**Background**

Fire brigades need to put extinguishing powder on fires that ladders and hoses can't reach, such as upper floors, roofs and slopes. They want an electric multi-rotor drone that carries standard dry-powder canisters and drops them on the fire.

**Goals**

- Carry four 10 kg canisters and release them singly or in pairs, within 1 s of the command. Each must hold at 2 g, and none may fall if power fails.
- Hover for 10 minutes fully loaded, with full thrust of at least 1.5 times the weight.
- With the canisters gone, stay up if one rotor stops.
- Sense obstacles ahead in smoke, over the aircraft's full width from 6 m on.
- Be unfolded, loaded and given a fresh battery by hand, without tools. No battery may exceed 25 kg, the limit for one person.
- Be stopped by a button on the aircraft, and by the pilot without help from the flight computer.

**Constraints**

- Canister: 214 mm diameter, 571 mm over its tail fins, with a 6 mm lifting bar 13 mm above the fins. It stays at least 50 mm off the ground.
- Packed for transport: 1.3 x 1.3 m and 1.2 m high. Take-off and landing: a 3 m square.
- Mass with battery, without canisters: 60 kg.
- The brigades' chargers serve 66.6 V packs.
- Rain, dust and smoke.
- 100 aircraft a year, at no more than €30,000 each for parts and work. Tooling for the whole aircraft: €5,000.
- The maker is a sheet-metal and machining shop. It doesn't lay up composites, and its deburring tumbler takes pieces up to 300 mm long.

---

**Eight rotors inside three metres**

Payload and aircraft come to 100 kg, or 245 N for each of four arms. Rotors of 1,052 mm are a fair size for that. Eight of them in a flat ring need a radius of 526 / sin 22.5° = 1,375 mm, so the aircraft would span at least 3.6 m and miss the 3 m square. Four single rotors fit, but one stopped motor brings the aircraft down. I put two counter-turning rotors on each of four arms, 1,000 mm from the centre. The span is 2 x (707 + 526) = 2,466 mm, and the discs stay 110 mm outside the hub's tips.

I estimate 7.8 N m per rotor in hover at 2,450 rpm, and 13.3 N m at 3,200 rpm for 418 N per arm. A direct-drive outrunner rated at 9 N m, 16 at peak, covers both without a gearbox. The shafts take 8 x 7.8 x 257 = 16 kW, about 19 kW from the battery. A 66.6 V, 57 Ah pack holds 3.8 kWh, which gives 10 minutes with about 17% left. It weighs 23 kg.

The blades are bought in carbon-epoxy. Each weighs 105 g and pulls 0.105 x 0.26 x 335² = 3.1 kN. It swings on an 8 mm shoulder screw between a milled 7075 hub and a 4 mm clamp plate. Both shoulders sit in reamed round holes, so the plate ties the two pulls together. The blades also turn back for transport.

**Four canisters that leave without upsetting the aircraft**

Lying side by side, the canisters need 856 mm, more than the 805 mm between the skid tubes. Lying two by two, their centres sit 286 mm fore and aft, and each drop pitches the aircraft. Standing, they sit only 122 mm off each centreline and fall clear. So I stack upright canisters, then the battery, then the hub. The rotor hubs top out at 1,065 mm and the canisters' noses clear the ground by 62 mm.

An electromagnet would drop its canister when power fails. I use a 6 mm stainless hook whose seat is an arc about its own pivot, so the load has no lever to turn it. A servo crank locks it 6° past dead centre. Opening takes 126° at 300°/s, or 0.42 s. An inductive switch sees a flag on the hook only when it is shut.

A hoop steadies each canister with 1.5 mm of clearance. The hoop's outer half is a hand-opened gate, so a canister goes in from the side and is lifted 20 mm onto its hook while the aircraft stands.

**An arm that folds and still acts as one piece**

Arms that fold down would swing the motors into the canisters, which reach 280 mm from the centre on the diagonals. So the arms fold sideways, 125° about vertical pins, all the same way round. With the blades turned back, the aircraft is about 1.02 m square.

I allow for 480 N of lift per pod, which puts 480 x 0.687 = 330 N m on the fold. A plain locking pin would work loose in its clearance, and a nut needs a spanner. I draw the joint shut with a swinging eye bolt and an eccentric hand lever, set to 3 kN by disc springs. The bolt pulls 62 mm from the hinge and the joint bears on two pads 16 mm from it, so the pads carry 3 x 62 / 16 = 11.6 kN. The lift shifts 330 / 0.065 = 5.1 kN from one pad to the other. Each starts with 5.8 kN, so neither opens while the bolt keeps 2.6 kN. Wear that slackens the bolt by 0.06 mm uses up that margin, so softer springs or a way to check the preload must be worked out. The lever goes past centre, and a spring leaf catches its end as a second lock.

The arm is 50 x 2 mm 6061 tube with a sleeve inside its root. Just past the sleeve the stress is 480 x 573 / 3,480 = 79 MPa, against a yield of about 275. The fold's fork, socket and lever are milled from 7075. The root blocks stand between two 3 mm hub plates 76 mm apart, which take the arm's moment as a pair of flat pulls.

**Legs, cage and battery**

Two welded frames, with legs of 25 x 2 mm tube, carry the hub and, on their cross tubes, the battery cage. They are aged after welding. Each slides out of slit clamps, so a bent frame can be changed. The battery runs in on acetal rails to a shrouded socket, and two spring bolts click 10 mm into it.

**Current, stopping and sight**

Full thrust draws about 640 A. Two 50 mm² cables rise to a solid-state main switch in the hub, and two copper plates share the current among four keyed arm sockets. Six leads run inside each arm, with a loose coil that gives the slack for folding. The stop button and a separate lead from the pilot's receiver both open the main switch. That switch could fail closed, so the two stop lines run on through its plug to the hub board, where hard-wired gates cut the eight throttle pulses and the stand-by data line to the motor controllers. I set the controllers to stop their motors once both signals have been gone for 0.2 s. On the flight computer's 5 V the receiver would fail with that computer, so it has a regulator of its own on the hub board, good for 0.5 A. It draws 1 W / 5 V = 0.2 A.

An ordinary camera can't see obstacles through smoke, so a 77 GHz radar looks forward over the battery. Its window is the 2.4 mm front wall of a printed housing. A field of 14° each way covers the 2.47 m span from 1.233 / tan 14° = 4.9 m on.

**Making a hundred**

At this volume I cut the plates by laser, fold the sheet, saw the tube and mill the joints. Carbon tubes would save mass, but they would have to be bought in, and the price aim speaks against that. Plates too long for the tumbler get their edges broken on a router. The canopy is vacuum-formed ASA over one plug, since an injection mould that size would use up the tooling money. Only the rubber feet need a closed mould.

Assembly starts on the lower plate: leg clamps, arm roots, electrics, arms, then the upper plate with its walls. Leg frames, cage and rack follow, then the canopy and blades, and last the battery and canisters. In service, with the canopy off, each hub wall slides off after two screws, and an arm comes away with its harness once its plug and cable seal are pulled and its hinge pin is driven up through the deck.

**Check against the brief**

- Four 10 kg canisters: met, with a hook and a 217 mm hoop for each. Release singly or in pairs: 0.42 s of the 1 s allowed, with two servos drawing 6 A of 8 A: met on paper, but the command's delay is still to be timed. The past-centre lock holds without power; the 2 g hold is to be tested.
- Mass 60 kg: missed. My sum for the aluminium airframe is 68.5 kg. So 8.5 kg must come out, and the weight of the changes below on top. That is a third of the roughly 26 kg of aluminium in that sum, so a new strength sum must show what the plates, milled blocks and tubes can spare; a lighter battery of the same energy must give the rest, and the price may rise.
- Hover for 10 minutes: missed. At 108.5 kg the power rises by 1.085^1.5 = 1.13, which leaves about 9 minutes with the same reserve. Torque rises to 8.5 N m, close to the 9 N m rating. At 60 kg the 10 minutes return.
- Thrust: 4 x 418 / 1,064 N = 1.57 times the weight by estimate; to be tested.
- One rotor stopped, canisters gone: each arm needs 168 N, and half a pair's full thrust is 209 N. The lone motor then gives 13.3 x 168 / 209 = 10.7 N m, above its 9 N m rating, so its heating must be worked out. Control in that state is to be tested.
- Obstacles from 6 m: 4.9 m on paper. The radar supplier must confirm the field, so to be tested.
- By hand, without tools: met by layout; lever force to be tested. Battery 23 kg of 25 kg: met.
- Stop button: missed in part. It sits on the hub, behind rotors only 2 x (707 - 526) = 362 mm apart, so it must move to a folding bar that ends outside their discs, more than 707 + 526 = 1,233 mm from the centre. The bar's hinge, lock and cable, and its stiffness in the rotors' wash, have still to be worked out. Pilot's stop: met by layout, as neither its signal nor the receiver's 5 V passes through the flight computer. That both stops halt the rotors even with the main switch bridged is to be tested.
- Canister clearance: 62 mm unloaded, against 50 mm. A sum must show that legs and feet give less than 12 mm under load. Packed size 1.02 x 1.02 x 1.07 m, limit 1.3 x 1.3 x 1.2 m: met. Span 2.47 m in a 3 m square: met.
- 66.6 V: met by 18 cells of 3.7 V.
- Rain, dust and smoke: to be tested. The main power, motor and rack plugs are sealed and the controllers potted, but the hub is vented and its copper plates are bare, 10 mm apart. They need an insulating coat, which isn't in the model yet.
- Price and tooling: not costed; all parts, work and tools must be priced against €30,000 and €5,000 before release. Aluminium, bought blades and the formed canopy serve them.

Some weak spots stay open. The skids have no dampers, so the loaded aircraft should touch down below about 0.7 m/s, which a strength sum for the legs and a drop test must confirm. The arms share the main fuse and have none of their own. A short in one could bring the aircraft down, so each motor controller needs a fuse on the plus copper plate and a plus pole of its own in the arm's plug, which must still pass the root tube. That fuse must blow before the main one does and before the battery's own protection trips. The blade supplier must prove each root to 8 kN.

**Stop button, fuses, coat, arm locks and weight: not yet in the model**

The model that follows has neither the stop button's bar, nor the controllers' own fuses and plug poles, nor the copper plates' coat, nor the arm locks' softer springs or preload check, nor the savings in weight. All hold up its release: the bar, fuses, coat and locks because people could be hurt, the weight because the 10 minutes hang on it.

design.py (build123d, millimetres) builds the pieces and their assembly, and ends with product, the parts list, where each made piece names the folder of its shop programs. Its other words: bodies: what moves as one, the first standing still; joins: how the copies of a body hold; joints: a tree, each at 0 in the pose drawn; stops: copies that meet at the end of a range; loops: pins that close a linkage; followers: pushed along until they touch; cables: drawn only; order: each copy with the way it comes from, and how far; show: about six seconds of the product at work; limbs: a latch, tab or flap that bends as part of its piece; yearly: how many are made in a year; spec: the ratings, loads, sizes and flows of such a product; drives: what moves each axis; tools: tool points with their payload; balances: it walks, flies, swims or balances; tolerances: datums, sizes and fits that matter, by piece. Part 1 of 4:

FILE: design.py
"""Coaxial eight-rotor firefighting drone with four upright canisters."""
from functools import cache
from math import atan, atan2, cos, degrees, hypot, pi, radians, sin, sqrt, tan

from build123d import *


UP, DOWN, RIGHT, LEFT, BACK, FRONT = (0, 0, 1), (0, 0, -1), (1, 0, 0), (-1, 0, 0), (0, 1, 0), (0, -1, 0)
BOTH = (1, -1)
PITCH = {3: 0.5, 4: 0.7, 5: 0.8, 6: 1.0, 8: 1.25}
CLEAR = {3: 3.4, 4: 4.5, 5: 5.5, 6: 6.6}
LEAD = 0.5  # lead-in chamfer of bores and spigots
EDGE_BREAK = 0.3  # routed on the cut edges of hub plates, tray, hood, rack plate and keel, which are too large to tumble
BOND = 0.1  # play of a bonded seat, on the diameter
PLUG_GRIP = 0.02  # interference of a sealed plug in its socket

# ---- Layout. Arm pieces are drawn with x outward from the hub's centre and z = 0 on the arm's axis.
ARM_Z, REACH = 955, 1000
ARM_ANGLES = (-45, 45, 135, 225)  # front right, rear right, rear left, front left
ROTOR_ANGLES = ((95, 94), (93, 90), (74, 72), (95, 90))  # upper and lower blades to their arm
UPPER_CLOCKWISE = (True, False, True, False)

# ---- Hub
PLATE_T, HUB_H = 3, 76
FLOOR_Z, CEILING_Z = ARM_Z - HUB_H / 2, ARM_Z + HUB_H / 2
BELLY_Z, DECK_Z = FLOOR_Z - PLATE_T, CEILING_Z + PLATE_T
FRONT_CORNER, SIDE_CORNER = (133, 215), (209, 123)
TIP_R, TIP_HALF, TIP_FILLET, WAIST_FILLET = 364, 48, 10, 20
HATCH_R, HATCH_SIZE = 122, (76, 64)  # over each arm's plug
DECK_WAY_Y, GROMMET_D = -75, 24  # for the harness and its grommet
PIN_WAY_D, DRIFT_D = 11, 6  # a hinge pin rests on the lower plate, and is driven out upward to change an arm
SHEET_T, SHEET_R = 2, 2  # walls and clips
WALL_Y, WALL_HALF, WALL_RETURN, WALL_TURN, WALL_GAP = 189, 83, 38, 78, 0.4
WALL_FLANGE, WALL_FLANGE_HALF, WALL_RELIEF = 19, 58, (2, 6)
WALL_NUT_X, WALL_NUT_Y, CLINCH_D = 45, 177, 5.4
PANEL_D, PANEL_HOLE, BUTTON_X = 16, 16.3, 22  # stop button and arming switch in the rear wall, rack socket in the tray

# ---- Canopy
CANOPY_RIM_Z, CANOPY_TIP_Z, CANOPY_TOP_Z = DECK_Z + 2.5, 1010, 1035
CANOPY_TOP, CANOPY_FOOT = (98, 84), 480
CANOPY_T, CANOPY_DRAFT, CANOPY_EDGE, CANOPY_SKIRT = 2.6, 5, 4, 4
GASKET_T, GASKET_W = 4, 8  # the rim sinks 1.5 into the foam; it keeps rain off the deck, and the hub below is vented
LUG_X0, LUG_X1, LUG_W, LUG_H = 350, 366, 40, 11
NOTCH_PLAY, NOTCH_SIDE_PLAY, NOTCH_R = 1, 0.2, 3.5  # the lugs' sides key the canopy, and leave it free to grow in the sun
CLIP_X0, CLIP_DROP = 340, 3
LUG_SCREW_X, LUG_SCREW_Y, CLIP_SCREW_Y, CLIP_SCREW_Z, LUG_SINK = 357, 6, 14, 5, 4

# ---- Arm root and fold
BLOCK_HALF = 40
INNER_X0, INNER_X1, FORK_X0, FORK_X1 = 172, 188, 284, 313
HINGE_X, HINGE_Y, KNUCKLE_R = 323, 31, 9
FOLD, FOLD_AHEAD, LEVER_OPEN, BOLT_OPEN, BOLT_CLEAR = 125, 85, 112, 98.8, 60
ROOT_TUBE_D, ROOT_TUBE_WALL, ROOT_SEAT = 36, 3, 12
WAY_D, SEAL_L = ROOT_TUBE_D - 2 * ROOT_TUBE_WALL, 12
BAR_HALF, STRAP_T, STRAP_X1, STRAP_R = 15, 6, 300, 4
STRAP_SCREWS_X = (180, 292)
WINDOW_X0, WINDOW_X1, WINDOW_H, WINDOW_R = 223, 245, 11, 2
FORK_BOLTS = [(291.5, 30), (291.5, -30), (305.5, 12), (305.5, -12)]
INNER_BOLTS = [(180, 28), (180, -28)]
SOCKET_X1, COLLAR_X1, COLLAR_D, WEB_HALF, SOCKET_HALF_H = 362, 368, 64, 20, HUB_H / 2 - 0.5
SOCKET_X0 = 2 * HINGE_X - FORK_X1
PIN_D, PIN_L, BUSH_D, BUSH_L, BUSH_FLANGE_D, BUSH_FLANGE_T, END_PLAY = 10, 75, 12, 12, 18, 1, 0.1
EYE_D, EYE_T, EYE_BOLT_L, EYE_PLAY = 8, 9, 70, 0.25
# The socket bears on two pads, 16 from the hinge; the bolt pulls at 62. Its 3 kN so put 11.6 kN on them, and no edge lifts under 330 N m.
PAD, PAD_RELIEF = 10, 0.5
DETENT_AT, DETENT_L, DETENT_BALL, DETENT_HOLE, DETENT_STROKE = (320, 6), 16, 4.5, 4, 1.5  # its ball drops into the lower plate when the arm is folded
CAM_R, CAM_THROW, CAM_PAST = 10.5, 2, 7
SHOE_X, SHOE_T, SHOE_HALF, SHOE_Y0, SHOE_Y1, SHOE_LIP = 290, 3, 19, -36, -WEB_HALF - EYE_PLAY, 0.8  # the lip keeps the cam from rolling off
BARREL_D, BARREL_FLAT, BARREL_HOLE, TRUNNION_D, TRUNNION_L = 14, 5.5, 8.2, 12, 6
STACK_D, STACK_L = 16, 5.6  # six disc springs, 6.1 high when free; the nut is set so that the shut lever presses them to 3 kN
NUT_WAY_H, NUT_WAY_L, NUT_WAY_Y = 17, 26, 1.5  # with the lever open, the nut's hexagon stands clear of the cam for a spanner
BARREL_X = SHOE_X - CAM_R - CAM_THROW * cos(radians(CAM_PAST))
LEVER_X0, LEVER_T, LEVER_FOOT_X = 192, 8, (214, 220)
TOOTH_L, TOOTH_W, TOOTH_Y = 2.4, 8, -37  # its outer face is square to the catch, its inner face a ramp
CATCH_T, CATCH_W, CATCH_R, CATCH_BASE, CATCH_TIP_Y = 0.5, 16, 2, 19, -46
CATCH_X = LEVER_X0 - 0.6  # the inner block stops it, 3 mm behind
CATCH_WINDOW = (TOOTH_Y - 0.2, LEVER_T - BLOCK_HALF + 0.5, TOOTH_W + 1)
CATCH_SCREWS_X = (197.5, 205.5)
CATCH_PRESSED = 9  # degrees; a thumb presses the catch off the lever's tooth

# ---- Arm
TUBE_D, TUBE_WALL, TUBE_X0, TUBE_X1 = 50, 2, 336, 940
SLEEVE_L, SLEEVE_NOSE_D, SLEEVE_WAY_D, SLEEVE_BORE_D = 90, 36, WAY_D, 39  # the arm's plug passes through
TUBE_SCREW_X, TUBE_SCREW_SINK, CLOCK_HOLE = 349, 6, 5.1

# ---- Pod, drawn about the rotor axis
POD_HALF_W, POD_HALF_H, SIDE_T = 20, 36, 3
CLAMP_X0, CLAMP_X1, CLAMP_TAIL_X, CLAMP_D, CLAMP_WAY_D, SLIT, SLIT_END = -115, -56, -43, 60, 32, 3, 2
PINCH_X, PINCH_Z, CLOCK_X = (-105, -75), 30.5, -88
END_X0, END_X1, END_WINDOW = 36, 46, (26, 52)
TAIL_SCREW, TONGUE_SCREW, END_SCREW = (-49.5, 27), (22, 31), (41, 31)
MOTOR_Z = 48
MOTOR_PLATE, MOTOR_PLATE_CORNER, TONGUE_L, TONGUE_H = (88, 64), 12, 68, 10
MOTOR_PLATE_T = MOTOR_Z - POD_HALF_H
PHASE_X, PHASE_Y, PHASE_PITCH, PHASE_SLOT = -38.5, 11, 5, (17, 7)
PHASE_PLUG, PHASE_PLUG_Z, PHASE_PLUG_L, PHASE_RUN_Z = (16, 6.5), -8.5, 10, 18.5  # it passes the slot, and is reached through the pod's open end
ESC_X0, LAMP_X0, LAMP_X1, ESC_Y1, ESC_HALF_H = -38, 8, 38, 52, 17
ESC_BOSS_X0, ESC_BOSS_X1, ESC_BOSS_Y, ESC_BOSS_HALF = -22, 6, 1.5, 13
ESC_EAR, ESC_EAR_T = (-8, 21), 3

# ---- Motor, z = 0 on its foot
MOTOR_D, MOTOR_H, BASE_T, FOOT_PCD, FOOT_PILOT_D = 110, 37, 3, 50, 36
STATOR_D, STATOR_BORE, STATOR_Z0, TOWER_H = 100, 66, 6.5, 26
RING_Z0, RING_Z1, LID_SPIGOT_D, LID_SPIGOT_Z, LID_WEB_Z = 4, 30, 106, 27, 33
VENTS, VENT_W, VENT_Z = 24, 7, 32.5
BEARING_BORE, BEARING_D, BEARING_W, CIRCLIP_GROOVE_D = 15, 32, 9, 14.3  # 6002 and DIN 471
FLANGE_D, HUB_PCD, HUB_PILOT_D = 40, 31, 12

# ---- Rotor
PIVOT_R, ROTOR_R, HUB_W, HUB_T, HUB_DISC_D, POST_D, RIB_T, CAP_T = 52, 526, 32, 6, 42, 13, 3, 4
SHOULDER_D, SHOULDER_L, WASHER_D, WASHER_T, WAVE_GAP = 8, 16, 28, 1, 0.7
HUB_PIVOT_ZONE, CLAMP_PIVOT_ZONE = 0.05, 0.03  # position tolerances; both shoulders bear in round holes, so that the clamp ties the blades' pull
HUB_GAP = SHOULDER_L - CAP_T
ROOT_HALF, ROOT_T, ROOT_L, ROOT_BUSH_D = 15, HUB_GAP - 2 * WASHER_T - WAVE_GAP, 15, 11
HUB_PEG_D, HUB_PEG_L = SHOULDER_D - 0.15, 6
HUB_TOP = MOTOR_H + HUB_T
BLADE_Z = HUB_TOP + WASHER_T + ROOT_T / 2
BLADE_ROWS = [  # from the pivot: station, leading edge, chord, pitch angle, thickness, camber
    (13, 14.5, 29, 0, 5, 0), (19, 14.5, 29.5, 0, 5, 0), (26, 14.5, 36, 2.5, 5.1, 0.3), (35, 15, 49, 5.5, 5.1, 1), (45, 15, 62, 8, 5.1, 2), (58, 15, 73, 10.5, 5, 3),
    (75, 15, 79, 12.5, 5, 3.5), (95, 15, 81, 13.5, 5, 4), (120, 15, 80.5, 13.5, 5, 4), (150, 15, 79, 13.2, 5, 4), (180, 15, 76, 12.5, 5, 4), (210, 15, 72.5, 11.7, 5, 4),
    (240, 15, 68.5, 10.9, 4.9, 3.9), (270, 14.8, 64, 10.1, 4.7, 3.7), (300, 14.5, 59.5, 9.4, 4.6, 3.5), (330, 14.3, 55, 8.8, 4.5, 3.3), (360, 14, 50.5, 8.3, 4.4, 3),
    (390, 13.7, 45.5, 7.8, 4.2, 2.7), (415, 13.4, 41.5, 7.4, 4, 2.4), (435, 13.1, 38, 7.1, 3.9, 2.1), (451, 12.7, 35, 6.8, 3.7, 1.8), (462, 12, 32, 6.6, 3.5, 1.5),
    (470, 9.5, 26, 6.5, 3, 1), (ROTOR_R - PIVOT_R, 6, 19, 6.5, 2.5, 0.5)]
BLADE_EDGE, NECK_EDGE, NECK_END = 1, 6, 70  # the trailing edge thickens from that station toward the pivot
BLADE_NOSE_Z = 4  # the leading edge stands so high that the blade's pull runs through its neck

# ---- Skids
LEG_D, LEG_WALL, LEG_BEND_R, LEG_LEAN = 25, 2, 70, 14.7
RUNNER_X, RUNNER_Z, RUNNER_HALF, RAIL_Z, CROSS_Z = 415, 18, 300, 893, 663
HEEL_Y, SHOULDER_Y, SEAM = 454, 224, 0.5
LEG_RISE = (RAIL_Z - RUNNER_Z) / cos(radians(LEG_LEAN))
RAIL_X = RUNNER_X - (RAIL_Z - RUNNER_Z) * tan(radians(LEG_LEAN))
CROSS_X = RUNNER_X - (CROSS_Z - RUNNER_Z) * tan(radians(LEG_LEAN))
CROSS_Y = HEEL_Y - (HEEL_Y - SHOULDER_Y) * (CROSS_Z - RUNNER_Z) / (RAIL_Z - RUNNER_Z)
CROSS_D, CROSS_WALL, CROSS_HALF, COPE_D = 22, 2, 242, LEG_D + 0.2
CROSS_VENT_D = 3  # in the underside: it vents the tube as its ends are welded shut, and drains it
COPE_SLOPE = (RUNNER_X - RAIL_X) / sqrt((RAIL_Z - RUNNER_Z) ** 2 + (HEEL_Y - SHOULDER_Y) ** 2)
SPIGOT_L, SPIGOT_BORE, SPIGOT_SCREW = 100, 14, 18  # bonded in a leg and screwed to the runner, so that each leg frame slides off
FOOT_D, FOOT_L, FOOT_Y = 2 * RUNNER_Z, 80, 321
LEG_CLAMP_Y, LEG_CLAMP_L, LEG_CLAMP_D, LEG_FLANGE, LEG_EAR = 148, 40, 34, (56, 9), (16, 28)
LEG_CLAMP_BOLT, LEG_PINCH, LEG_SLIT, LEG_SEAT_D = (22, 12), (10, 22), 2, LEG_D + 0.1
TEE_X, TEE_L, TEE_D, TEE_BACK, TEE_SPIGOT_L, TEE_SCREW_Y = 162, 60, 28, 16, 26, 29

# ---- Battery cage
STRINGER_WALL = 3
TEE_SPIGOT_D = LEG_D - 2 * STRINGER_WALL - 2 * BOND
TRAY_Z, TRAY_T, TRAY_R, TRAY_HALF, TRAY_CORNER = CROSS_Z + TEE_D / 2, 3, 4, (174, 290), 4
STRINGER_Z, STRINGER_HALF = TRAY_Z - LEG_D / 2, CROSS_Y - TEE_BACK
TRAY_WINDOW_Y, TRAY_WINDOW = 115, (250, 170)
STOP_Y, STOP_HALF, STOP_Z, STOP_RELIEF = 252, 72, 755, 3  # the socket's flange
SLIDE_W, SLIDE_T, SLIDE_L, SLIDE_SINK_D, SLIDE_SCREWS_Y = 17, 5, 424, 9, (-180, 0, 180)
SLIDE_RAMP, SLIDE_PLAY = (20, 3.5), 0.75  # the pack's belly runs between the rails; upside down, it is too high for the hood
HOOD_X, HOOD_HALF_L, HOOD_Z0, HOOD_Z1, HOOD_T = TEE_X + LEG_D / 2, 212, 675, 851, 1.5
HOOD_TABS_Y, HOOD_TAB = (-160, -55, 55, 160), 16
HOOD_HOLES = [(-22, 735, 86), (79, 729, 60), (-91, 716, 43), (-152, 722, 58), (-136, 788, 30), (-100, 772, 32), (39, 699, 18), (123, 699, 17),
              (165, 726, 50), (125, 808, 66), (184, 830, 18), (-192, 700, 16),
              (42, 806, 56), (-36, 814, 44), (-92, 820, 34), (-182, 786, 38), (-142, 826, 22), (186, 780, 28)]  # y, z, diameter
PACK_Y0, PACK_NECK_Y, PACK_Y1, PACK_HALF, PACK_Z0, PACK_Z1 = -255, -213, 226, 174, 682, 850
BLADE_SOCKET, BLADE_SOCKET_Z, POLE_X = (100, 50), 725, 22
SOCKET_Y, SOCKET_TOP = (PACK_Y1 + STOP_Y) / 2, BLADE_SOCKET_Z + BLADE_SOCKET[1] / 2
CONTACT_TOP, MAIN_LEAD_D = SOCKET_TOP - 4, 13
SOCKET_BOLTS = [(x, BLADE_SOCKET_Z + z) for x in (-40, 40) for z in (-15, 15)]
PACK_TAIL, BUFFER_X, BUFFER_D, BUFFER_L = 8, 61, 15, 30  # the buffers are squeezed by 4, and press the pack on its bolts
PLUNGERS, PLUNGER_STROKE, PLUNGER_EARS = [(70, -235), (-70, -235)], 12, 30  # two independent latches
PLUNGER_BOLT, PLUNGER_NOSE, PLUNGER_L, PLUNGER_GRIP = (10, 16), (15, 21), 24, 10  # each bolt stands 10 deep in the pack
CAMERA_Y, CAMERA_TILT, CAMERA_EARS = -250, 25, 48  # ahead of the canisters, it sees from straight down to 50 degrees forward
RACK_PLUG_AT, RACK_PLUG_DROP = (95, 240), 13

# ---- Rack
CAN_AT, CAN_D, CAN_NOSE_Z, CAN_SHOULDER_Z, CAN_NECK_Z, CAN_NECK_D, FIN_Z = 122, 214, 62, 447, 497, 130, 633
RING_Z, RING_D, RING_WALL, DROP = 412, 12, 1.5, 260
RACK_T, RACK_Z, RACK_HALF, POST_AT, RACK_POST_D = 4, 652, (149, 197), (139, 185), 16
DIVIDER_T, DIVIDER_HALF, KEEL_Z0, WEB_Z0, LAP_Z, DIVIDER_TAB_AT, DIVIDER_TAB, SLOT_PLAY = 3, 150, 175, 385, 515, 75, 30, 0.4
RING_R = CAN_AT - DIVIDER_T / 2 - RING_D / 2
# The outer half of each ring is a gate, so that canisters go in from the side while the aircraft stands
LAP_Z0, LAP_Z1, LAP_END, LAP_SHOULDER, LAP_COLLAR, LAP_SPIGOT_L, LAP_HOLE = 0.1, 5.1, 6.3, 7, 9, 12, 5.2
GATE_R, GATE_KINK = hypot(RING_R, LAP_COLLAR + LAP_SPIGOT_L), atan((LAP_COLLAR + LAP_SPIGOT_L) / RING_R)
GATE_OPEN, GATE_STROKE, GATE_PITCH = 119.5, 5, 0.75
HOOK_Z, HOOK_T, HOOK_BOSS_R, HOOK_SEAT_R, HOOK_R, HOOK_PIN_D, HOOK_OPEN = 13, 6, 8, 22, 29, 8, 60
HOOK_TIP, HOOK_THROAT, HOOK_BACK, FLAG_ANGLES, SENSOR_ANGLE = -28, 22, 48, (246, 274), 250  # angles from straight down
# The servo's crank pin runs in a slot of the hook. Shut, it stands past dead centre at the slot's end, so no force on the hook can turn it.
CRANK_Y, CRANK_R, CRANK_PAST, CRANK_PIN_D, CRANK_PLAY, HOOK_ARM_W = 20, 10, 6, 5, 0.1, 12
CRANK_OPEN = 180 - HOOK_OPEN + CRANK_PAST
HOOK_BORE, BAIL_D = HOOK_PIN_D + 0.03, 6
BAIL_WAY, HOOK_WAY_HALF, HOOK_WAY_Y = (25, 8), 3.5, (-12, 28)  # the bail has 0.5 of play each way, in plate and guide
GUIDE, GUIDE_FUNNEL, GUIDE_GRIP, GUIDE_BOLTS = (64, 31, 10), 7, 6, [(26, 0), (-26, 0)]
HOOK_END_PLAY, HORN_H = 0.4, 15.5  # the hook runs between the block's wall and the horn, whose face stands HORN_H above the servo's seat
LATCH_WALL_X0 = (HOOK_T + HOOK_END_PLAY) / 2
LATCH_X0, LATCH_X1, LATCH_Y0, LATCH_Y1, LATCH_H = -LATCH_WALL_X0 - HORN_H, 13.5, -25, 41, 23
SERVO_Y0, SERVO_Y1, SERVO_X0, SERVO_X1, SERVO_EAR_T = -10, 30, LATCH_X0 - 29, LATCH_X0 + 9, 2.5
SERVO_BOLTS = [(y, HOOK_Z + z) for y in (-14, 34) for z in (-5, 5)]  # standard 40 x 20 servo, holes 48 x 10
LATCH_BOLTS, PIN_SCREW_X = [(7.5, -20), (7.5, 35.5)], 8.5
SENSOR_X, SENSOR_R, SENSOR_L, SENSOR_PITCH = LATCH_WALL_X0 + 0.1, 11, 18, 0.5  # set on its thread just behind the wall's face, and locked by a nut
FLAG_R, FLAG_WAY_Y = 13.5, -16.5  # the switch sees the flag only within 4 degrees of shut
RACK_BOARD, RACK_BOARD_HOLES = (70, 80), (60, 70)
RACK_PLUG_X, SERVO_PLUG_Y, SWITCH_PLUG_Y, HARNESS_PLUG, CAMERA_PLUG = 27, 21, 7, (10, 31), (-14, -33)
COVER, COVER_H, COVER_WALL, COVER_FOOT_D, COVER_FOAM_T, COVER_SINK = (88, 98), 21, 2, 8, 8, 2.5
SERVO_LEAD_D, SWITCH_LEAD_D, RACK_LEAD_D, CAMERA_LEAD_D = 3, 2.5, 6, 3
COVER_LEADS = [(BACK, HARNESS_PLUG[0], RACK_LEAD_D), (FRONT, CAMERA_PLUG[0], CAMERA_LEAD_D),
               *[(side, s * y, d) for side in (RIGHT, LEFT) for s in BOTH for y, d in ((SERVO_PLUG_Y, SERVO_LEAD_D), (SWITCH_PLUG_Y, SWITCH_LEAD_D))]]

# ---- Electrics in the hub
BUS_T, BUS_Z, BUS_GAP, BUS_R, BUS_W, BUS_SCREW_R, BUS_SCREW_Y = 3, 952, 10, 88, 32, 79, 7
BUS_TAIL_X, BUS_TAIL_W, TERMINAL_Y = 20, 30, 115
MODULE_Y, MODULE, MODULE_BOLTS, MODULE_BASE_T, STUD_Y, STUD_D = 132, (76, 60), (90, 44), 7, 145, 10
STUD_L, SHROUD_D, SHROUD_L, OUTLET_L = 25, GROMMET_D - 1, 14, 28  # each pole passes the belly in an insulating shroud, and a sealed plug covers it
ARM_SOCKET_R1, ARM_PLUG_R1 = 112, 136
CONVERTERS, CONVERTER, CONVERTER_EARS = [(-132, 28), (-132, -28), (132, -28)], (50, 44, 18), 58
BOARD_T, HUB_BOARD_Y, HUB_BOARD, HUB_BOARD_HOLES, STANDOFF_L, STANDOFF_D = 1.6, -122, (110, 64), (100, 54), 10, 4.2
GLANDS, GLAND_D = [(70, 150), (-70, 150)], 12
HUB_PLUGS = {"controller": (0, 24), "front right": (24, 24), "rear right": (37, 24), "rear left": (-37, 24), "front left": (-24, 24), "rack": (38, 8), "battery": (-38, 8),
             "module": (16, 8), "supply A": (-44, -6), "supply B": (-44, -16), "servo supply": (42, -12), "radar": (0, -21), "receiver": (6, 4)}
RADAR_Y0, RADAR_Y1, RADAR_HALF, RADAR_KEEL_HALF, RADAR_H, RADAR_SIDE_H = -213, -120, 72, 60, 31, 15
RADAR_BOLTS, RADAR_GRIP, RADAR_WAY_Y, RADAR_WAY_D = [(x, y) for x in (-65, 65) for y in (-163, -128)], 7, -163, 9
RADAR_WALL, RADAR_GAP = 2.4, 2  # the housing's front wall is the radar's window: solid, unpainted, and tuned in thickness and gap to 77 GHz
RADAR_UNIT_W, RADAR_UNIT_H, RADAR_UNIT_T = 100, 26, 21  # it stands upright behind the window and looks forward, over the battery
RADAR_ANTENNA, RADAR_ANTENNA_T, RADAR_OUTLET = (60, 16), 1, (7, 5)
RADAR_UNIT_BOLT_X, RADAR_UNIT_BOLT_Y, RADAR_LUG = 30, -180, 10  # the screws' heads lie behind the hub's front wall
RADAR_FRONT_Y, RADAR_AXIS_Z = RADAR_Y0 + RADAR_WALL + RADAR_GAP + RADAR_ANTENNA_T, -RADAR_UNIT_H / 2
RADAR_BACK_Y = RADAR_FRONT_Y + RADAR_UNIT_T
DAMPER_GRID, DAMPER_H = (84, 44), 8
DECK_UNITS = {"gnss": [(115, 0), (-115, 0)], "radio": [(0, 105)], "receiver": [(0, -125)]}
DECK_EARS = {"gnss": 60, "radio": 80, "receiver": 56}
EAR_T = 3


# ---------------------------------------------------------------- Features that many pieces share
LOW, HIGH = (Align.CENTER, Align.CENTER, Align.MIN), (Align.CENTER, Align.CENTER, Align.MAX)
CUT = Mode.SUBTRACT


def facing(points, way):
    return [Plane(origin=p, z_dir=way).location for p in points]


def grid(size, z, centre=(0, 0)):
    return [(centre[0] + a * size[0] / 2, centre[1] + b * size[1] / 2, z) for a in BOTH for b in BOTH]


def polar(r, angle, z=0):
    return (r * cos(radians(angle)), r * sin(radians(angle)), z)


def on_arms(points, angles=ARM_ANGLES):
    """Points of an arm's plan, repeated at each arm."""
    return [(x * cos(radians(a)) - y * sin(radians(a)), x * sin(radians(a)) + y * cos(radians(a))) for a in angles for x, y in points]


def at_height(points, z):
    return [(p[0], p[1], z) for p in points]


def block(x0, x1, y0, y1, z0, z1, mode=Mode.ADD):
    with Locations(((x0 + x1) / 2, (y0 + y1) / 2, (z0 + z1) / 2)):
        Box(abs(x1 - x0), abs(y1 - y0), abs(z1 - z0), mode=mode)


def bosses(points, way, d, height):
    with Locations(*facing(points, way)):
        Cylinder(d / 2, height, align=LOW)


def holes(points, way, d, depth, lead=0):
    """Holes into the face that looks along way."""
    with Locations(*facing(points, way)):
        Cylinder(d / 2, depth, align=HIGH, mode=CUT)
        if lead:
            Cone(d / 2, d / 2 + lead, lead, align=HIGH, mode=CUT)


def tapped(points, way, d, depth):
    """Blind threads, drilled three pitches deeper."""
    holes(points, way, d, depth)
    holes(points, way, d - PITCH[d], depth + 3 * PITCH[d])


def circles(points, d, mode=CUT):
    with Locations(*[p[:2] for p in points]):
        Circle(d / 2, mode=mode)


def area(x0, x1, y0, y1, r=0, mode=Mode.ADD):
    with Locations(((x0 + x1) / 2, (y0 + y1) / 2)):
        if r:
            RectangleRounded(abs(x1 - x0), abs(y1 - y0), r, mode=mode)
        else:
            Rectangle(abs(x1 - x0), abs(y1 - y0), mode=mode)


def outline(points, mode=Mode.ADD):
    turn = sum(a[0] * b[1] - a[1] * b[0] for a, b in zip(points, [*points[1:], points[0]]))
    Polygon(*(points if turn > 0 else points[::-1]), align=None, mode=mode)


def corners(sketch, points):
    return [min(sketch.vertices(), key=lambda v: (v.X - x) ** 2 + (v.Y - y) ** 2) for x, y in points]


def half_section(profile):
    with BuildSketch(Plane.XZ) as section:
        outline(profile)
    return section.sketch


def folded(points, t, r, plane):
    """The section of a bent sheet about its middle line."""
    with BuildSketch(plane) as section:
        with BuildLine():
            FilletPolyline(*points, radius=r + t / 2)
        trace(line_width=t)
    return section.sketch


def star(inset=0):
    """The plan of the hub."""
    tips = on_arms([(TIP_R, -TIP_HALF), (TIP_R, TIP_HALF)], [45])
    quarter = [SIDE_CORNER, *tips, FRONT_CORNER]
    half = [*quarter, *[(-x, y) for x, y in reversed(quarter)]]
    points = [*half, *[(-x, -y) for x, y in half]]
    with BuildSketch() as plan:
        outline(points)
        fillet(corners(plan, points[1::4] + points[2::4]), TIP_FILLET)
        fillet(corners(plan, points[0::4] + points[3::4]), WAIST_FILLET)
        if inset:
            offset(amount=-inset)
    return plan.sketch


def ears(span):
    """The two screw ears of a cased unit."""
    with BuildSketch() as plan:
        SlotCenterToCenter(span, 8)
        circles([(span / 2, 0), (-span / 2, 0)], CLEAR[3])
    return plan.sketch


def ear_points(centres, span):
    return [(x + s * span / 2, y) for x, y in centres for s in BOTH]


# ---------------------------------------------------------------- Hub
ROOT_BOLTS = FORK_BOLTS + INNER_BOLTS
WALL_ANGLES = (0, 90, 270, 180)  # the rear wall last
WALL_BOLTS = on_arms([(s * WALL_NUT_X, -WALL_NUT_Y) for s in BOTH], WALL_ANGLES)
LEG_CLAMPS = [(sx * RAIL_X, sy * LEG_CLAMP_Y) for sy in (-1, 1) for sx in BOTH]
LEG_BOLTS = [(x + a * LEG_CLAMP_BOLT[0], y + b * LEG_CLAMP_BOLT[1]) for x, y in LEG_CLAMPS for a in BOTH for b in BOTH]
LUG_BOLTS = [(LUG_SCREW_X, s * LUG_SCREW_Y) for s in BOTH]
DECK_BOLTS = [p for unit, centres in DECK_UNITS.items() for p in ear_points(centres, DECK_EARS[unit])]
RADAR_UNIT_BOLTS = [(s * RADAR_UNIT_BOLT_X, RADAR_UNIT_BOLT_Y) for s in BOTH]
DETENT_FOLDED = tuple((Pos(HINGE_X, HINGE_Y) * Rot(0, 0, FOLD) * Pos(-HINGE_X, -HINGE_Y) * Pos(*DETENT_AT)).position)[:2]
STUDS = [(s * POLE_X, STUD_Y) for s in BOTH]


def make_lower_plate():
    with BuildPart() as plate:
        with BuildSketch():
            add(star())
            circles(on_arms(ROOT_BOLTS) + LEG_BOLTS, CLEAR[5])
            circles(on_arms([(HINGE_X, HINGE_Y)]), DRIFT_D)
            circles(on_arms([DETENT_FOLDED]), DETENT_HOLE)
            circles(grid(MODULE_BOLTS, 0, (0, MODULE_Y)), CLEAR[4])
            circles([(0, 0)], CLEAR[6])
            circles(STUDS, GROMMET_D)
            circles(ear_points(CONVERTERS, CONVERTER_EARS) + RADAR_BOLTS, 3)
            circles(grid(HUB_BOARD_HOLES, 0, (0, HUB_BOARD_Y)), STANDOFF_D)
            circles(RADAR_UNIT_BOLTS, CLEAR[3])
            circles([(0, RADAR_WAY_Y)], RADAR_WAY_D)
            circles(GLANDS, GLAND_D + 0.3)
        extrude(amount=PLATE_T)
    return plate.part


def make_upper_plate():
    with BuildPart() as plate:
        with BuildSketch():
            add(star())
            circles(on_arms(ROOT_BOLTS), CLEAR[5])
            circles(WALL_BOLTS, CLEAR[4])
            circles(on_arms(LUG_BOLTS) + DECK_BOLTS + grid(DAMPER_GRID, 0), 3)
            with PolarLocations(HATCH_R, 4, start_angle=45):
                RectangleRounded(*HATCH_SIZE, 12, mode=CUT)
            circles([(0, DECK_WAY_Y)], GROMMET_D)
            circles(on_arms([(HINGE_X, HINGE_Y)]), PIN_WAY_D)
        extrude(amount=PLATE_T)
    return plate.part


WALL_END = (WALL_HALF + WALL_RETURN * cos(radians(WALL_TURN)), -WALL_Y + WALL_RETURN * sin(radians(WALL_TURN)))
WALL_PLAN = [(-WALL_END[0], WALL_END[1]), (-WALL_HALF, -WALL_Y), (WALL_HALF, -WALL_Y), WALL_END]
WALL_FOOT = [(-WALL_Y, WALL_RELIEF[1] + 1), (-WALL_Y, SHEET_T / 2), (WALL_FLANGE - WALL_Y, SHEET_T / 2)]


def make_hub_wall(button=False):
    """Its returns stand between the plates. With two screws out of the deck it slides off, and opens the hub."""
    relief = WALL_FLANGE_HALF + WALL_RELIEF[0]
    with BuildPart() as wall:
        extrude(folded(WALL_PLAN, SHEET_T, SHEET_R, Plane.XY.offset(WALL_GAP)), HUB_H - 2 * WALL_GAP, dir=UP)
        block(-relief, relief, -WALL_Y - SHEET_T, -WALL_Y + SHEET_T, 0, WALL_RELIEF[1], CUT)
        extrude(folded(WALL_FOOT, SHEET_T, SHEET_R, Plane.YZ), WALL_FLANGE_HALF, both=True)
        holes([(s * WALL_NUT_X, -WALL_NUT_Y, SHEET_T) for s in BOTH], UP, CLINCH_D, SHEET_T)
        if button:
            holes([(s * BUTTON_X, -WALL_Y - SHEET_T / 2, HUB_H / 2) for s in BOTH], FRONT, PANEL_HOLE, SHEET_T)
    return wall.part


def make_rear_wall():
    return make_hub_wall(button=True)


@cache
def canopy_body(wall=0):
    """The canopy's outside, or with a wall its inside: a sharp core, grown by the edges' radius. z = 0 at the rim."""
    tip, top = CANOPY_TIP_Z - CANOPY_RIM_Z - CANOPY_EDGE, CANOPY_TOP_Z - CANOPY_RIM_Z - CANOPY_EDGE
    with BuildPart() as roof:
        for z, size in ((tip, (CANOPY_FOOT, CANOPY_FOOT)), (top, CANOPY_TOP)):
            with BuildSketch(Plane.XY.offset(z)):
                Rectangle(*size)
        loft()
        block(-TIP_R, TIP_R, -TIP_R, TIP_R, -tip, tip)
    with BuildPart() as body:
        extrude(star(CANOPY_EDGE).moved(Pos(0, 0, -CANOPY_SKIRT)), top + CANOPY_EDGE, taper=CANOPY_DRAFT)
        add(roof.part, mode=Mode.INTERSECT)
        offset(amount=CANOPY_EDGE - wall, kind=Kind.ARC)
    return body.part


def notches(more=0):
    with BuildSketch() as plan:
        with PolarLocations(LUG_X1, 4, start_angle=45):
            RectangleRounded(2 * (LUG_X1 - LUG_X0 + NOTCH_PLAY + more), LUG_W + 2 * (NOTCH_SIDE_PLAY + more), NOTCH_R + more)
    return plan.sketch


def make_canopy():
    with BuildPart() as canopy:
        add(canopy_body())
        add(canopy_body(CANOPY_T), mode=CUT)
        split(bisect_by=Plane.XY)
        extrude(notches(), CANOPY_TOP_Z - CANOPY_RIM_Z, mode=CUT)
    return canopy.part


def make_canopy_gasket():
    with BuildPart() as gasket:
        with BuildSketch():
            add(star())
            add(star(GASKET_W), mode=CUT)
            add(notches(GASKET_W - 3) & star())
            add(notches(), mode=CUT)
        extrude(amount=GASKET_T)
    return gasket.part


def make_clip_lug():
    with BuildPart() as lug:
        with BuildSketch():
            area(LUG_X0, LUG_X1, -LUG_W / 2, LUG_W / 2, 3)
        extrude(amount=LUG_H)
        holes(at_height(LUG_BOLTS, LUG_H), UP, CLEAR[3], LUG_H)
        holes(at_height(LUG_BOLTS, LUG_H), UP, 6.5, LUG_SINK)
        tapped([(LUG_X1, s * CLIP_SCREW_Y, CLIP_SCREW_Z) for s in BOTH], RIGHT, 3, 8)
    return lug.part


CLIP_X, CLIP_Z = LUG_X1 + SHEET_T / 2, CANOPY_TIP_Z - DECK_Z + SHEET_T / 2
CLIP_LINE = [(CLIP_X0, CLIP_Z), (CLIP_X, CLIP_Z), (CLIP_X, -CLIP_DROP)]


def make_canopy_clip():
    with BuildPart() as clip:
        extrude(folded(CLIP_LINE, SHEET_T, SHEET_R, Plane.XZ), LUG_W / 2, both=True)
        holes([(LUG_X1 + SHEET_T, s * CLIP_SCREW_Y, CLIP_SCREW_Z) for s in BOTH], RIGHT, CLEAR[3], SHEET_T)
    return clip.part


def radar_section(wall=0):
    side, keel = RADAR_HALF - wall, RADAR_KEEL_HALF - wall / 2
    half = [(side, 0), (side, wall / 3 - RADAR_SIDE_H), (keel, wall - RADAR_H)]
    with BuildSketch(Plane.XZ.offset(-RADAR_Y1 + wall)) as section:
        outline([*half, *[(-x, z) for x, z in reversed(half)]])
    return section.sketch


def make_radar_housing():
    with BuildPart() as housing:
        extrude(radar_section(), RADAR_Y1 - RADAR_Y0)
        extrude(radar_section(RADAR_WALL), RADAR_Y1 - RADAR_Y0 - 2 * RADAR_WALL, mode=CUT)
        bosses(at_height(RADAR_BOLTS, 0), DOWN, 12, RADAR_H)
        extrude(radar_section(), RADAR_Y1 - RADAR_Y0, mode=Mode.INTERSECT)
        holes(at_height(RADAR_BOLTS, 0), UP, CLEAR[3], RADAR_GRIP)
        holes(at_height(RADAR_BOLTS, -RADAR_GRIP), UP, 6.5, RADAR_H)
    return housing.part


# ---------------------------------------------------------------- Arm root, fold and lock
def plate_threads(points):
    for s in BOTH:
        tapped(at_height(points, s * HUB_H / 2), (0, 0, s), 5, 11)


def make_inner_block():
    with BuildPart() as inner:
        with BuildSketch():
            area(INNER_X0, INNER_X1, -BLOCK_HALF, BLOCK_HALF)
        extrude(amount=HUB_H / 2, both=True)
        holes([(INNER_X1, 0, 0)], RIGHT, WAY_D, INNER_X1 - INNER_X0)
        holes([(INNER_X1, 0, 0)], RIGHT, ROOT_TUBE_D + BOND, ROOT_SEAT, LEAD)
        block(INNER_X0, INNER_X1, BLOCK_HALF - STRAP_T, BLOCK_HALF, -BAR_HALF - 0.2, BAR_HALF + 0.2, CUT)
        tapped([(STRAP_SCREWS_X[0], BLOCK_HALF - STRAP_T, 0)], BACK, 4, 8)
        plate_threads(INNER_BOLTS)
    return inner.part


# Folded, the flank of each of the fork's knuckles lies against a bevel on the socket.
BEVEL_Y = HINGE_Y + ((SOCKET_X0 - HINGE_X) * sin(radians(FOLD)) - KNUCKLE_R) / -cos(radians(FOLD))
BEVEL_RUN = KNUCKLE_R / tan(radians(180 - FOLD) / 2)
POCKET_X, POCKET_Y = 305, 24.5


def make_root_fork():
    with BuildPart() as fork:
        with BuildSketch():
            area(FORK_X0, FORK_X1, -BLOCK_HALF, BLOCK_HALF)
            area(FORK_X1, HINGE_X, HINGE_Y - KNUCKLE_R, HINGE_Y + KNUCKLE_R)
            circles([(HINGE_X, HINGE_Y)], 2 * KNUCKLE_R, Mode.ADD)
        extrude(amount=HUB_H / 2, both=True)
        holes([(HINGE_X, HINGE_Y, HUB_H / 2)], UP, PIN_D, HUB_H, LEAD)
        with BuildSketch(Plane.YZ.offset(FORK_X1)):  # between the lugs
            area(0, BLOCK_HALF, -BAR_HALF - END_PLAY, BAR_HALF + END_PLAY)
        extrude(amount=SOCKET_X0 - FORK_X1, mode=CUT)
        with BuildSketch(Plane.YZ.offset(FORK_X1)):  # room for the folded knuckle
            area(POCKET_Y, BLOCK_HALF + 10, -BAR_HALF - END_PLAY, BAR_HALF + END_PLAY, 4.5)
        extrude(amount=POCKET_X - FORK_X1, mode=CUT)
        holes([(FORK_X1, 0, 0)], RIGHT, WAY_D, FORK_X1 - FORK_X0, 1)
        holes([(FORK_X0, 0, 0)], LEFT, ROOT_TUBE_D + BOND, ROOT_SEAT, LEAD)
        block(FORK_X0, FORK_X1, -BLOCK_HALF, EYE_D / 2 - HINGE_Y, -EYE_T / 2, EYE_T / 2, CUT)  # the lock bolt's slot
        with BuildSketch(Plane.YZ.offset(FORK_X0)):  # for the cam and its shoe
            area(-BLOCK_HALF - 10, -WEB_HALF, -SHOE_HALF - EYE_PLAY, SHOE_HALF + EYE_PLAY, 4.5)
        extrude(amount=SHOE_X + SHOE_T - FORK_X0, mode=CUT)
        with BuildSketch(Plane.XZ.offset(-BLOCK_HALF)):  # the strap's seat
            area(FORK_X0 - 10, STRAP_X1 + 0.2, -BAR_HALF - 0.2, BAR_HALF + 0.2, STRAP_R + 0.2)
        extrude(amount=STRAP_T, mode=CUT)
        tapped([(STRAP_SCREWS_X[1], BLOCK_HALF - STRAP_T, 0)], BACK, 4, 8)
        plate_threads(FORK_BOLTS)
    return fork.part


ROOT_TUBE_X0, ROOT_TUBE_X1 = INNER_X1 - ROOT_SEAT + 0.5, FORK_X0 + ROOT_SEAT - 0.5
CATCH_BOLTS = [(x, -ROOT_TUBE_D / 2, 0) for x in CATCH_SCREWS_X]


def make_root_tube():
    with BuildPart() as tube:
        with BuildSketch(Plane.YZ.offset(ROOT_TUBE_X0)):
            Circle(ROOT_TUBE_D / 2)
            Circle(WAY_D / 2, mode=CUT)
        extrude(amount=ROOT_TUBE_X1 - ROOT_TUBE_X0)
        holes(CATCH_BOLTS, FRONT, 3, ROOT_TUBE_WALL + 1)
    return tube.part


def make_root_strap():
    with BuildPart() as strap:
        with BuildSketch():
            area(INNER_X0, STRAP_X1, -BAR_HALF, BAR_HALF, STRAP_R)
            area(WINDOW_X0, WINDOW_X1, -WINDOW_H / 2, WINDOW_H / 2, WINDOW_R, CUT)
            circles([(x, 0) for x in STRAP_SCREWS_X], CLEAR[4])
        extrude(amount=STRAP_T)
    return strap.part


KNUCKLE_HALF = BAR_HALF - BUSH_FLANGE_T
TUBE_BOLTS = [((TUBE_SCREW_X, 0, s * (SOCKET_HALF_H - TUBE_SCREW_SINK)), (0, 0, s)) for s in BOTH]


def make_arm_socket():
    with BuildPart() as socket:
        with BuildSketch() as plan:
            outline([(SOCKET_X1, -BLOCK_HALF), (SOCKET_X1, BLOCK_HALF), (HINGE_X + BEVEL_RUN, BLOCK_HALF), (SOCKET_X0, BEVEL_Y), (SOCKET_X0, WEB_HALF),
                     (FORK_X1, WEB_HALF), (FORK_X1, -WEB_HALF), (SOCKET_X0, -WEB_HALF), (SOCKET_X0, -BLOCK_HALF)])
            fillet(corners(plan, [(SOCKET_X0, s * WEB_HALF) for s in BOTH]), 5.5)
        extrude(amount=SOCKET_HALF_H, both=True)
        with BuildSketch(Plane.YZ.offset(FORK_X1)):  # the face is relieved round its two pads
            Rectangle(2 * WEB_HALF, 2 * SOCKET_HALF_H)
            for s in BOTH:
                area(WEB_HALF - PAD, WEB_HALF, s * (SOCKET_HALF_H - PAD), s * SOCKET_HALF_H, mode=CUT)
        extrude(amount=PAD_RELIEF, mode=CUT)
        for side, half in ((1, KNUCKLE_HALF), (-1, BAR_HALF)):  # the hinge's knuckle and the lock's ear
            with BuildSketch():
                area(HINGE_X, SOCKET_X1, side * WEB_HALF, side * BLOCK_HALF)
                area(HINGE_X - KNUCKLE_R, HINGE_X, side * WEB_HALF, side * HINGE_Y)
                circles([(HINGE_X, side * HINGE_Y)], 2 * KNUCKLE_R, Mode.ADD)
            extrude(amount=half, both=True)
        with BuildSketch(Plane.YZ.offset(SOCKET_X1)) as collar:
            Circle(COLLAR_D / 2)
            area(-LUG_W / 2, LUG_W / 2, 0, SOCKET_HALF_H)
            fillet(corners(collar, [(s * LUG_W / 2, sqrt(COLLAR_D ** 2 - LUG_W ** 2) / 2) for s in BOTH]), 7)
        extrude(amount=COLLAR_X1 - SOCKET_X1)
        with BuildSketch(Plane.YZ.offset(FORK_X1)):  # for the lock bolt's eye
            area(-BLOCK_HALF - 10, -WEB_HALF, -EYE_T / 2 - EYE_PLAY, EYE_T / 2 + EYE_PLAY, 3.5)
        extrude(amount=SOCKET_X0 - FORK_X1, mode=CUT)
        holes([(COLLAR_X1, 0, 0)], RIGHT, TUBE_D + BOND, COLLAR_X1 - TUBE_X0, 1)
        holes([(COLLAR_X1, 0, 0)], RIGHT, SLEEVE_NOSE_D + BOND, COLLAR_X1 - FORK_X1)
        for s in BOTH:
            holes([(HINGE_X, HINGE_Y, s * KNUCKLE_HALF)], (0, 0, s), BUSH_D, KNUCKLE_HALF, LEAD)
            holes([(HINGE_X, -HINGE_Y, s * BAR_HALF)], (0, 0, s), EYE_D, BAR_HALF, LEAD)
            holes([(TUBE_SCREW_X, 0, s * SOCKET_HALF_H)], (0, 0, s), CLEAR[5], SOCKET_HALF_H - WEB_HALF)
            holes([(TUBE_SCREW_X, 0, s * SOCKET_HALF_H)], (0, 0, s), 10, TUBE_SCREW_SINK)
        holes([(*DETENT_AT, -SOCKET_HALF_H)], DOWN, 8, SOCKET_HALF_H)
    return socket.part


def rod_profile(d, length, bore=0, lead=LEAD):
    return [(bore / 2, 0), (d / 2 - lead, 0), (d / 2, lead), (d / 2, length - lead), (d / 2 - lead, length), (bore / 2, length)]


TRUNNION_R, BARREL_R = TRUNNION_D / 2 - 0.02, BARREL_D / 2 - 0.1
BARREL_END = [(0, 0), (TRUNNION_R - LEAD, 0), (TRUNNION_R, LEAD), (TRUNNION_R, TRUNNION_L + END_PLAY), (BARREL_R, TRUNNION_L + END_PLAY)]
BARREL_PROFILE = [*BARREL_END, *[(r, 2 * BAR_HALF - z) for r, z in reversed(BARREL_END)]]


def make_lock_barrel():
    with BuildPart() as barrel:
        revolve(half_section(BARREL_PROFILE))
        holes([(BARREL_D / 2, 0, BAR_HALF)], RIGHT, BARREL_HOLE, BARREL_D)
        block(-BARREL_D, -BARREL_FLAT, -BARREL_D, BARREL_D, BAR_HALF - NUT_WAY_H / 2, BAR_HALF + NUT_WAY_H / 2, CUT)  # the nut's seat
    return barrel.part


CAM = polar(CAM_THROW, -CAM_PAST)

def make_cam_shoe():
    with BuildPart() as shoe:
        with BuildSketch():
            area(SHOE_X - SHOE_LIP, SHOE_X + SHOE_T, SHOE_Y0, CAM[1] - HINGE_Y)
            circles([(SHOE_X - CAM_R, CAM[1] - HINGE_Y)], 2 * CAM_R)
            area(SHOE_X, SHOE_X + SHOE_T, CAM[1] - HINGE_Y, SHOE_Y1)
        extrude(amount=SHOE_HALF, both=True)
        fillet(shoe.edges().filter_by(Axis.X).group_by(Axis.Y)[-1], 4.5)
        with BuildSketch(Plane.YZ.offset(FORK_X0)):  # the lock bolt's slot
            SlotCenterPoint((SHOE_Y0, 0), (-HINGE_Y, 0), EYE_T)
        extrude(amount=FORK_X1 - FORK_X0, mode=CUT)
    return shoe.part


def make_lock_lever():
    """About its barrel. Shut, the eccentric stands past centre and the foot lies on the root tube. 75 N at its end shut it."""
    face, foot, end, tooth = HINGE_Y - BLOCK_HALF, HINGE_Y - ROOT_TUBE_D / 2, LEVER_X0 - BARREL_X, HINGE_Y + TOOTH_Y
    back, reach, feet = face + LEVER_T, CAM_R + CAM_THROW + 1, [x - BARREL_X for x in LEVER_FOOT_X]
    with BuildPart() as lever:
        with BuildSketch() as plan:
            area(end, 0, face, back)
            area(*feet, face, foot)
            circles([CAM], 2 * CAM_R, Mode.ADD)
            fillet(corners(plan, [(x, back) for x in (*feet, CAM[0] - CAM_R)]), 5.5)
            fillet(corners(plan, [(-CAM_THROW, face)]), 5.5)
            fillet(corners(plan, [(end, face)]), 1.5)
        extrude(amount=BAR_HALF, both=True)
        with BuildSketch():
            outline([(end, tooth), (end - TOOTH_L, tooth), (end - TOOTH_L, tooth + 0.8), (end, back)])
        extrude(amount=TOOTH_W / 2, both=True)
        for s in BOTH:
            holes([(0, 0, s * BAR_HALF)], (0, 0, s), BARREL_D, BAR_HALF, LEAD)
        with BuildSketch(Plane.XZ):  # the bolt's slot and the nut's window
            area(-CAM_R, reach, -EYE_T / 2, EYE_T / 2)
            area(-NUT_WAY_L, 0, -NUT_WAY_H / 2, NUT_WAY_H / 2, EYE_T / 2)
            area(WINDOW_X0 - BARREL_X, WINDOW_X1 - BARREL_X, -WINDOW_H / 2, WINDOW_H / 2, WINDOW_R)
        extrude(amount=reach, both=True, mode=CUT)
        block(-CAM_R, reach, NUT_WAY_Y, reach, -NUT_WAY_H / 2, NUT_WAY_H / 2, CUT)  # the nut's way as the lever opens
    return lever.part


CATCH_Y = -ROOT_TUBE_D / 2 - CATCH_T / 2
CATCH_LINE = [(CATCH_X + CATCH_BASE, CATCH_Y), (CATCH_X, CATCH_Y), (CATCH_X, CATCH_TIP_Y)]


def make_lever_catch():
    """The lever's tooth snaps into its window, so a pull on the lever runs along the leaf and can't cam it aside."""
    y0, y1, width = CATCH_WINDOW
    with BuildPart() as catch:
        extrude(folded(CATCH_LINE, CATCH_T, CATCH_R, Plane.XY), CATCH_W / 2, both=True)
        holes(CATCH_BOLTS, BACK, CLEAR[3], CATCH_T)
        block(INNER_X1, LEVER_X0, y0, y1, -width / 2, width / 2, CUT)
    return catch.part


# ---------------------------------------------------------------- Arm and pod
ARM_TUBE_HOLES = [(TUBE_SCREW_X, 1, CLEAR[5]), (TUBE_SCREW_X, -1, CLEAR[5]), (REACH + CLOCK_X, -1, CLOCK_HOLE)]


def make_arm_tube():
    with BuildPart() as tube:
        with BuildSketch(Plane.YZ.offset(TUBE_X0)):
            Circle(TUBE_D / 2)
            Circle(TUBE_D / 2 - TUBE_WALL, mode=CUT)
        extrude(amount=TUBE_X1 - TUBE_X0)
        for x, s, d in ARM_TUBE_HOLES:
            holes([(x, 0, s * TUBE_D / 2)], (0, 0, s), d, TUBE_WALL + 1)
    return tube.part


SLEEVE_R, SLEEVE_NOSE_L = TUBE_D / 2 - TUBE_WALL - BOND, TUBE_X0 - FORK_X1 - 0.5
SLEEVE_PROFILE = [(SLEEVE_WAY_D / 2 + 1, -SLEEVE_NOSE_L), (SLEEVE_NOSE_D / 2 - LEAD, -SLEEVE_NOSE_L), (SLEEVE_NOSE_D / 2, LEAD - SLEEVE_NOSE_L), (SLEEVE_NOSE_D / 2, 0),
                  (SLEEVE_R - LEAD, 0), (SLEEVE_R, LEAD), (SLEEVE_R, SLEEVE_L - 1), (SLEEVE_R - 1, SLEEVE_L), (SLEEVE_BORE_D / 2, SLEEVE_L), (SLEEVE_BORE_D / 2, 30),
                  (SLEEVE_WAY_D / 2, 24), (SLEEVE_WAY_D / 2, 1 - SLEEVE_NOSE_L)]
SLEEVE_SCREW_Z = TUBE_SCREW_X - TUBE_X0 - 0.5


def make_arm_sleeve():
    """Doubles the tube at its root, and carries its moment into the socket's web."""
    with BuildPart() as sleeve:
        revolve(half_section(SLEEVE_PROFILE))
        holes([(SLEEVE_R, 0, SLEEVE_SCREW_Z)], RIGHT, 5, 2 * SLEEVE_R)
    return sleeve.part


def side_threads(points):
    for s in BOTH:
        tapped([(x, s * POD_HALF_W, z) for x, z in points], (0, s, 0), 4, 9)


def make_pod_clamp():
    with BuildPart() as clamp:
        with BuildSketch(Plane.YZ.offset(CLAMP_X0)) as barrel:
            Circle(CLAMP_D / 2)
            Rectangle(2 * POD_HALF_W, 2 * POD_HALF_H)
            fillet(corners(barrel, [(a * POD_HALF_W, b * sqrt(CLAMP_D ** 2 / 4 - POD_HALF_W ** 2)) for a in BOTH for b in BOTH]), 7.5)
        extrude(amount=CLAMP_X1 - CLAMP_X0)
        block(CLAMP_X1, CLAMP_TAIL_X, -POD_HALF_W, POD_HALF_W, -POD_HALF_H, POD_HALF_H)
        holes([(CLAMP_X0, 0, 0)], LEFT, TUBE_D, TUBE_X1 - REACH - CLAMP_X0, 1)
        holes([(CLAMP_X0, 0, 0)], LEFT, CLAMP_WAY_D, CLAMP_TAIL_X - CLAMP_X0)
        with BuildSketch(Plane.XY.offset(POD_HALF_H)):
            with Locations((CLAMP_X0, 0)):
                SlotOverall(2 * (TUBE_X1 - REACH - CLAMP_X0 - SLIT_END), SLIT)
        extrude(amount=-POD_HALF_H, mode=CUT)
        holes([(x, -POD_HALF_W, PINCH_Z) for x in PINCH_X], FRONT, CLEAR[5], POD_HALF_W)
        holes([(x, POD_HALF_W, PINCH_Z) for x in PINCH_X], BACK, 5, POD_HALF_W)
        holes([(CLOCK_X, 0, -POD_HALF_H)], DOWN, 5, POD_HALF_H / 2)
        side_threads([(TAIL_SCREW[0], s * TAIL_SCREW[1]) for s in BOTH])
    return clamp.part


SIDE_BOLTS = [(x, s * z) for x, z in (TAIL_SCREW, (-TONGUE_SCREW[0], TONGUE_SCREW[1]), TONGUE_SCREW, END_SCREW) for s in BOTH]
ESC_BOLTS = [(ESC_EAR[0], s * ESC_EAR[1]) for s in BOTH]


def make_pod_side():
    with BuildPart() as side:
        with BuildSketch():
            area(CLAMP_X1 + 0.5, END_X1, -POD_HALF_H + 0.1, POD_HALF_H - 0.1, 2)
            area(ESC_BOSS_X0 - 1, ESC_BOSS_X1 + 1, -ESC_BOSS_HALF - 1, ESC_BOSS_HALF + 1, 2, CUT)
            circles(SIDE_BOLTS, CLEAR[4])
            circles(ESC_BOLTS, 3)
        extrude(amount=SIDE_T)
    return side.part


def make_pod_end():
    with BuildPart() as end:
        with BuildSketch(Plane.YZ.offset(END_X0)):
            Rectangle(2 * POD_HALF_W, 2 * POD_HALF_H - 0.4)
            RectangleRounded(*END_WINDOW, 4.5, mode=CUT)  # lets cooling air in
        extrude(amount=END_X1 - END_X0)
        side_threads([(END_SCREW[0], s * END_SCREW[1]) for s in BOTH])
    return end.part


FOOT_BOLTS = [polar(FOOT_PCD / 2, 90 * k) for k in range(4)]
FOOT_GRIP = 7


def phase_slot():
    with BuildSketch() as slot:
        with Locations((PHASE_X, PHASE_Y)):
            SlotOverall(*PHASE_SLOT, rotation=90)
    return slot.sketch


def make_motor_plate():
    bottom = -MOTOR_PLATE_T - TONGUE_H
    with BuildPart() as plate:
        with BuildSketch() as plan:
            Rectangle(*MOTOR_PLATE)
            chamfer(plan.vertices(), MOTOR_PLATE_CORNER)
        extrude(amount=-MOTOR_PLATE_T)
        block(-TONGUE_L / 2, TONGUE_L / 2, -POD_HALF_W, POD_HALF_W, bottom, -MOTOR_PLATE_T)
        extrude(phase_slot(), -MOTOR_PLATE_T, mode=CUT)
        holes([(0, 0, 0)], UP, FOOT_PILOT_D, -bottom, LEAD)
        holes(FOOT_BOLTS, UP, CLEAR[5], -bottom)
        holes(at_height(FOOT_BOLTS, -FOOT_GRIP), UP, 9, -bottom)
        side_threads([(s * TONGUE_SCREW[0], TONGUE_SCREW[1] - MOTOR_Z) for s in BOTH])
    return plate.part


# ---------------------------------------------------------------- Motor and rotor
SEAT_R, PILOT_R, BORE_R = (STATOR_BORE - 0.06) / 2, (FOOT_PILOT_D - 0.06) / 2, (BEARING_D + 0.02) / 2  # the bearings' seats are G7: the outer rings slide in, and are bonded
MOTOR_BASE_PROFILE = [(BORE_R + LEAD, -2), (PILOT_R - LEAD, -2), (PILOT_R, LEAD - 2), (PILOT_R, 0), (MOTOR_D / 2 - 1.5, 0), (MOTOR_D / 2 - 1, LEAD), (MOTOR_D / 2 - 1, BASE_T),
                      (SEAT_R + 1.5, BASE_T), (SEAT_R + 1.5, STATOR_Z0), (SEAT_R, STATOR_Z0), (SEAT_R, TOWER_H - LEAD), (SEAT_R - LEAD, TOWER_H),
                      (BORE_R + LEAD, TOWER_H), (BORE_R, TOWER_H - LEAD), (BORE_R, TOWER_H - BEARING_W), (BORE_R - 1.5, TOWER_H - BEARING_W),
                      (BORE_R - 1.5, BEARING_W), (BORE_R, BEARING_W), (BORE_R, LEAD - 2)]
BASE_VENTS = [polar(42, a + b) for a in (90, 270) for b in (-14, 0, 14)]
BASE_POCKETS = [polar(FOOT_PCD / 2, a + 90 * k) for k in range(4) for a in (30, 60)]


def make_motor_base():
    with BuildPart() as base:
        revolve(half_section(MOTOR_BASE_PROFILE))
        tapped(FOOT_BOLTS, DOWN, 5, 11)
        holes(BASE_VENTS, DOWN, 6, BASE_T)
        holes(BASE_POCKETS, DOWN, 10, TOWER_H)
        extrude(phase_slot(), BASE_T, mode=CUT)
    return base.part


SHAFT_R = BEARING_BORE / 2 + 0.005
MOTOR_SHAFT_PROFILE = [(0, -4), (SHAFT_R - 1, -4), (SHAFT_R, -3), (SHAFT_R, -1.1), (CIRCLIP_GROOVE_D / 2, -1.1), (CIRCLIP_GROOVE_D / 2, 0), (SHAFT_R, 0), (SHAFT_R, TOWER_H),
                       (SHAFT_R + 2, TOWER_H), (SHAFT_R + 2, LID_SPIGOT_Z), (FLANGE_D / 2, LID_SPIGOT_Z), (FLANGE_D / 2, LID_WEB_Z), (HUB_PILOT_D / 2 - 0.02, LID_WEB_Z),
                       (HUB_PILOT_D / 2 - 0.02, MOTOR_H + 1.5), (HUB_PILOT_D / 2 - LEAD, MOTOR_H + 2), (0, MOTOR_H + 2)]
HUB_BOLTS = [polar(HUB_PCD / 2, 45 + 90 * k) for k in range(4)]


def make_motor_shaft():
    with BuildPart() as shaft:
        revolve(half_section(MOTOR_SHAFT_PROFILE))
        holes(at_height(HUB_BOLTS, LID_WEB_Z), UP, 4, LID_WEB_Z - LID_SPIGOT_Z)
    return shaft.part


SPACER_PROFILE = rod_profile(BEARING_BORE + 4, TOWER_H - 2 * BEARING_W, BEARING_BORE + 0.25, lead=0.3)


def make_bearing_spacer():
    """Between the inner rings, so that no press force goes through the balls."""
    with BuildPart() as spacer:
        revolve(half_section(SPACER_PROFILE))
    return spacer.part
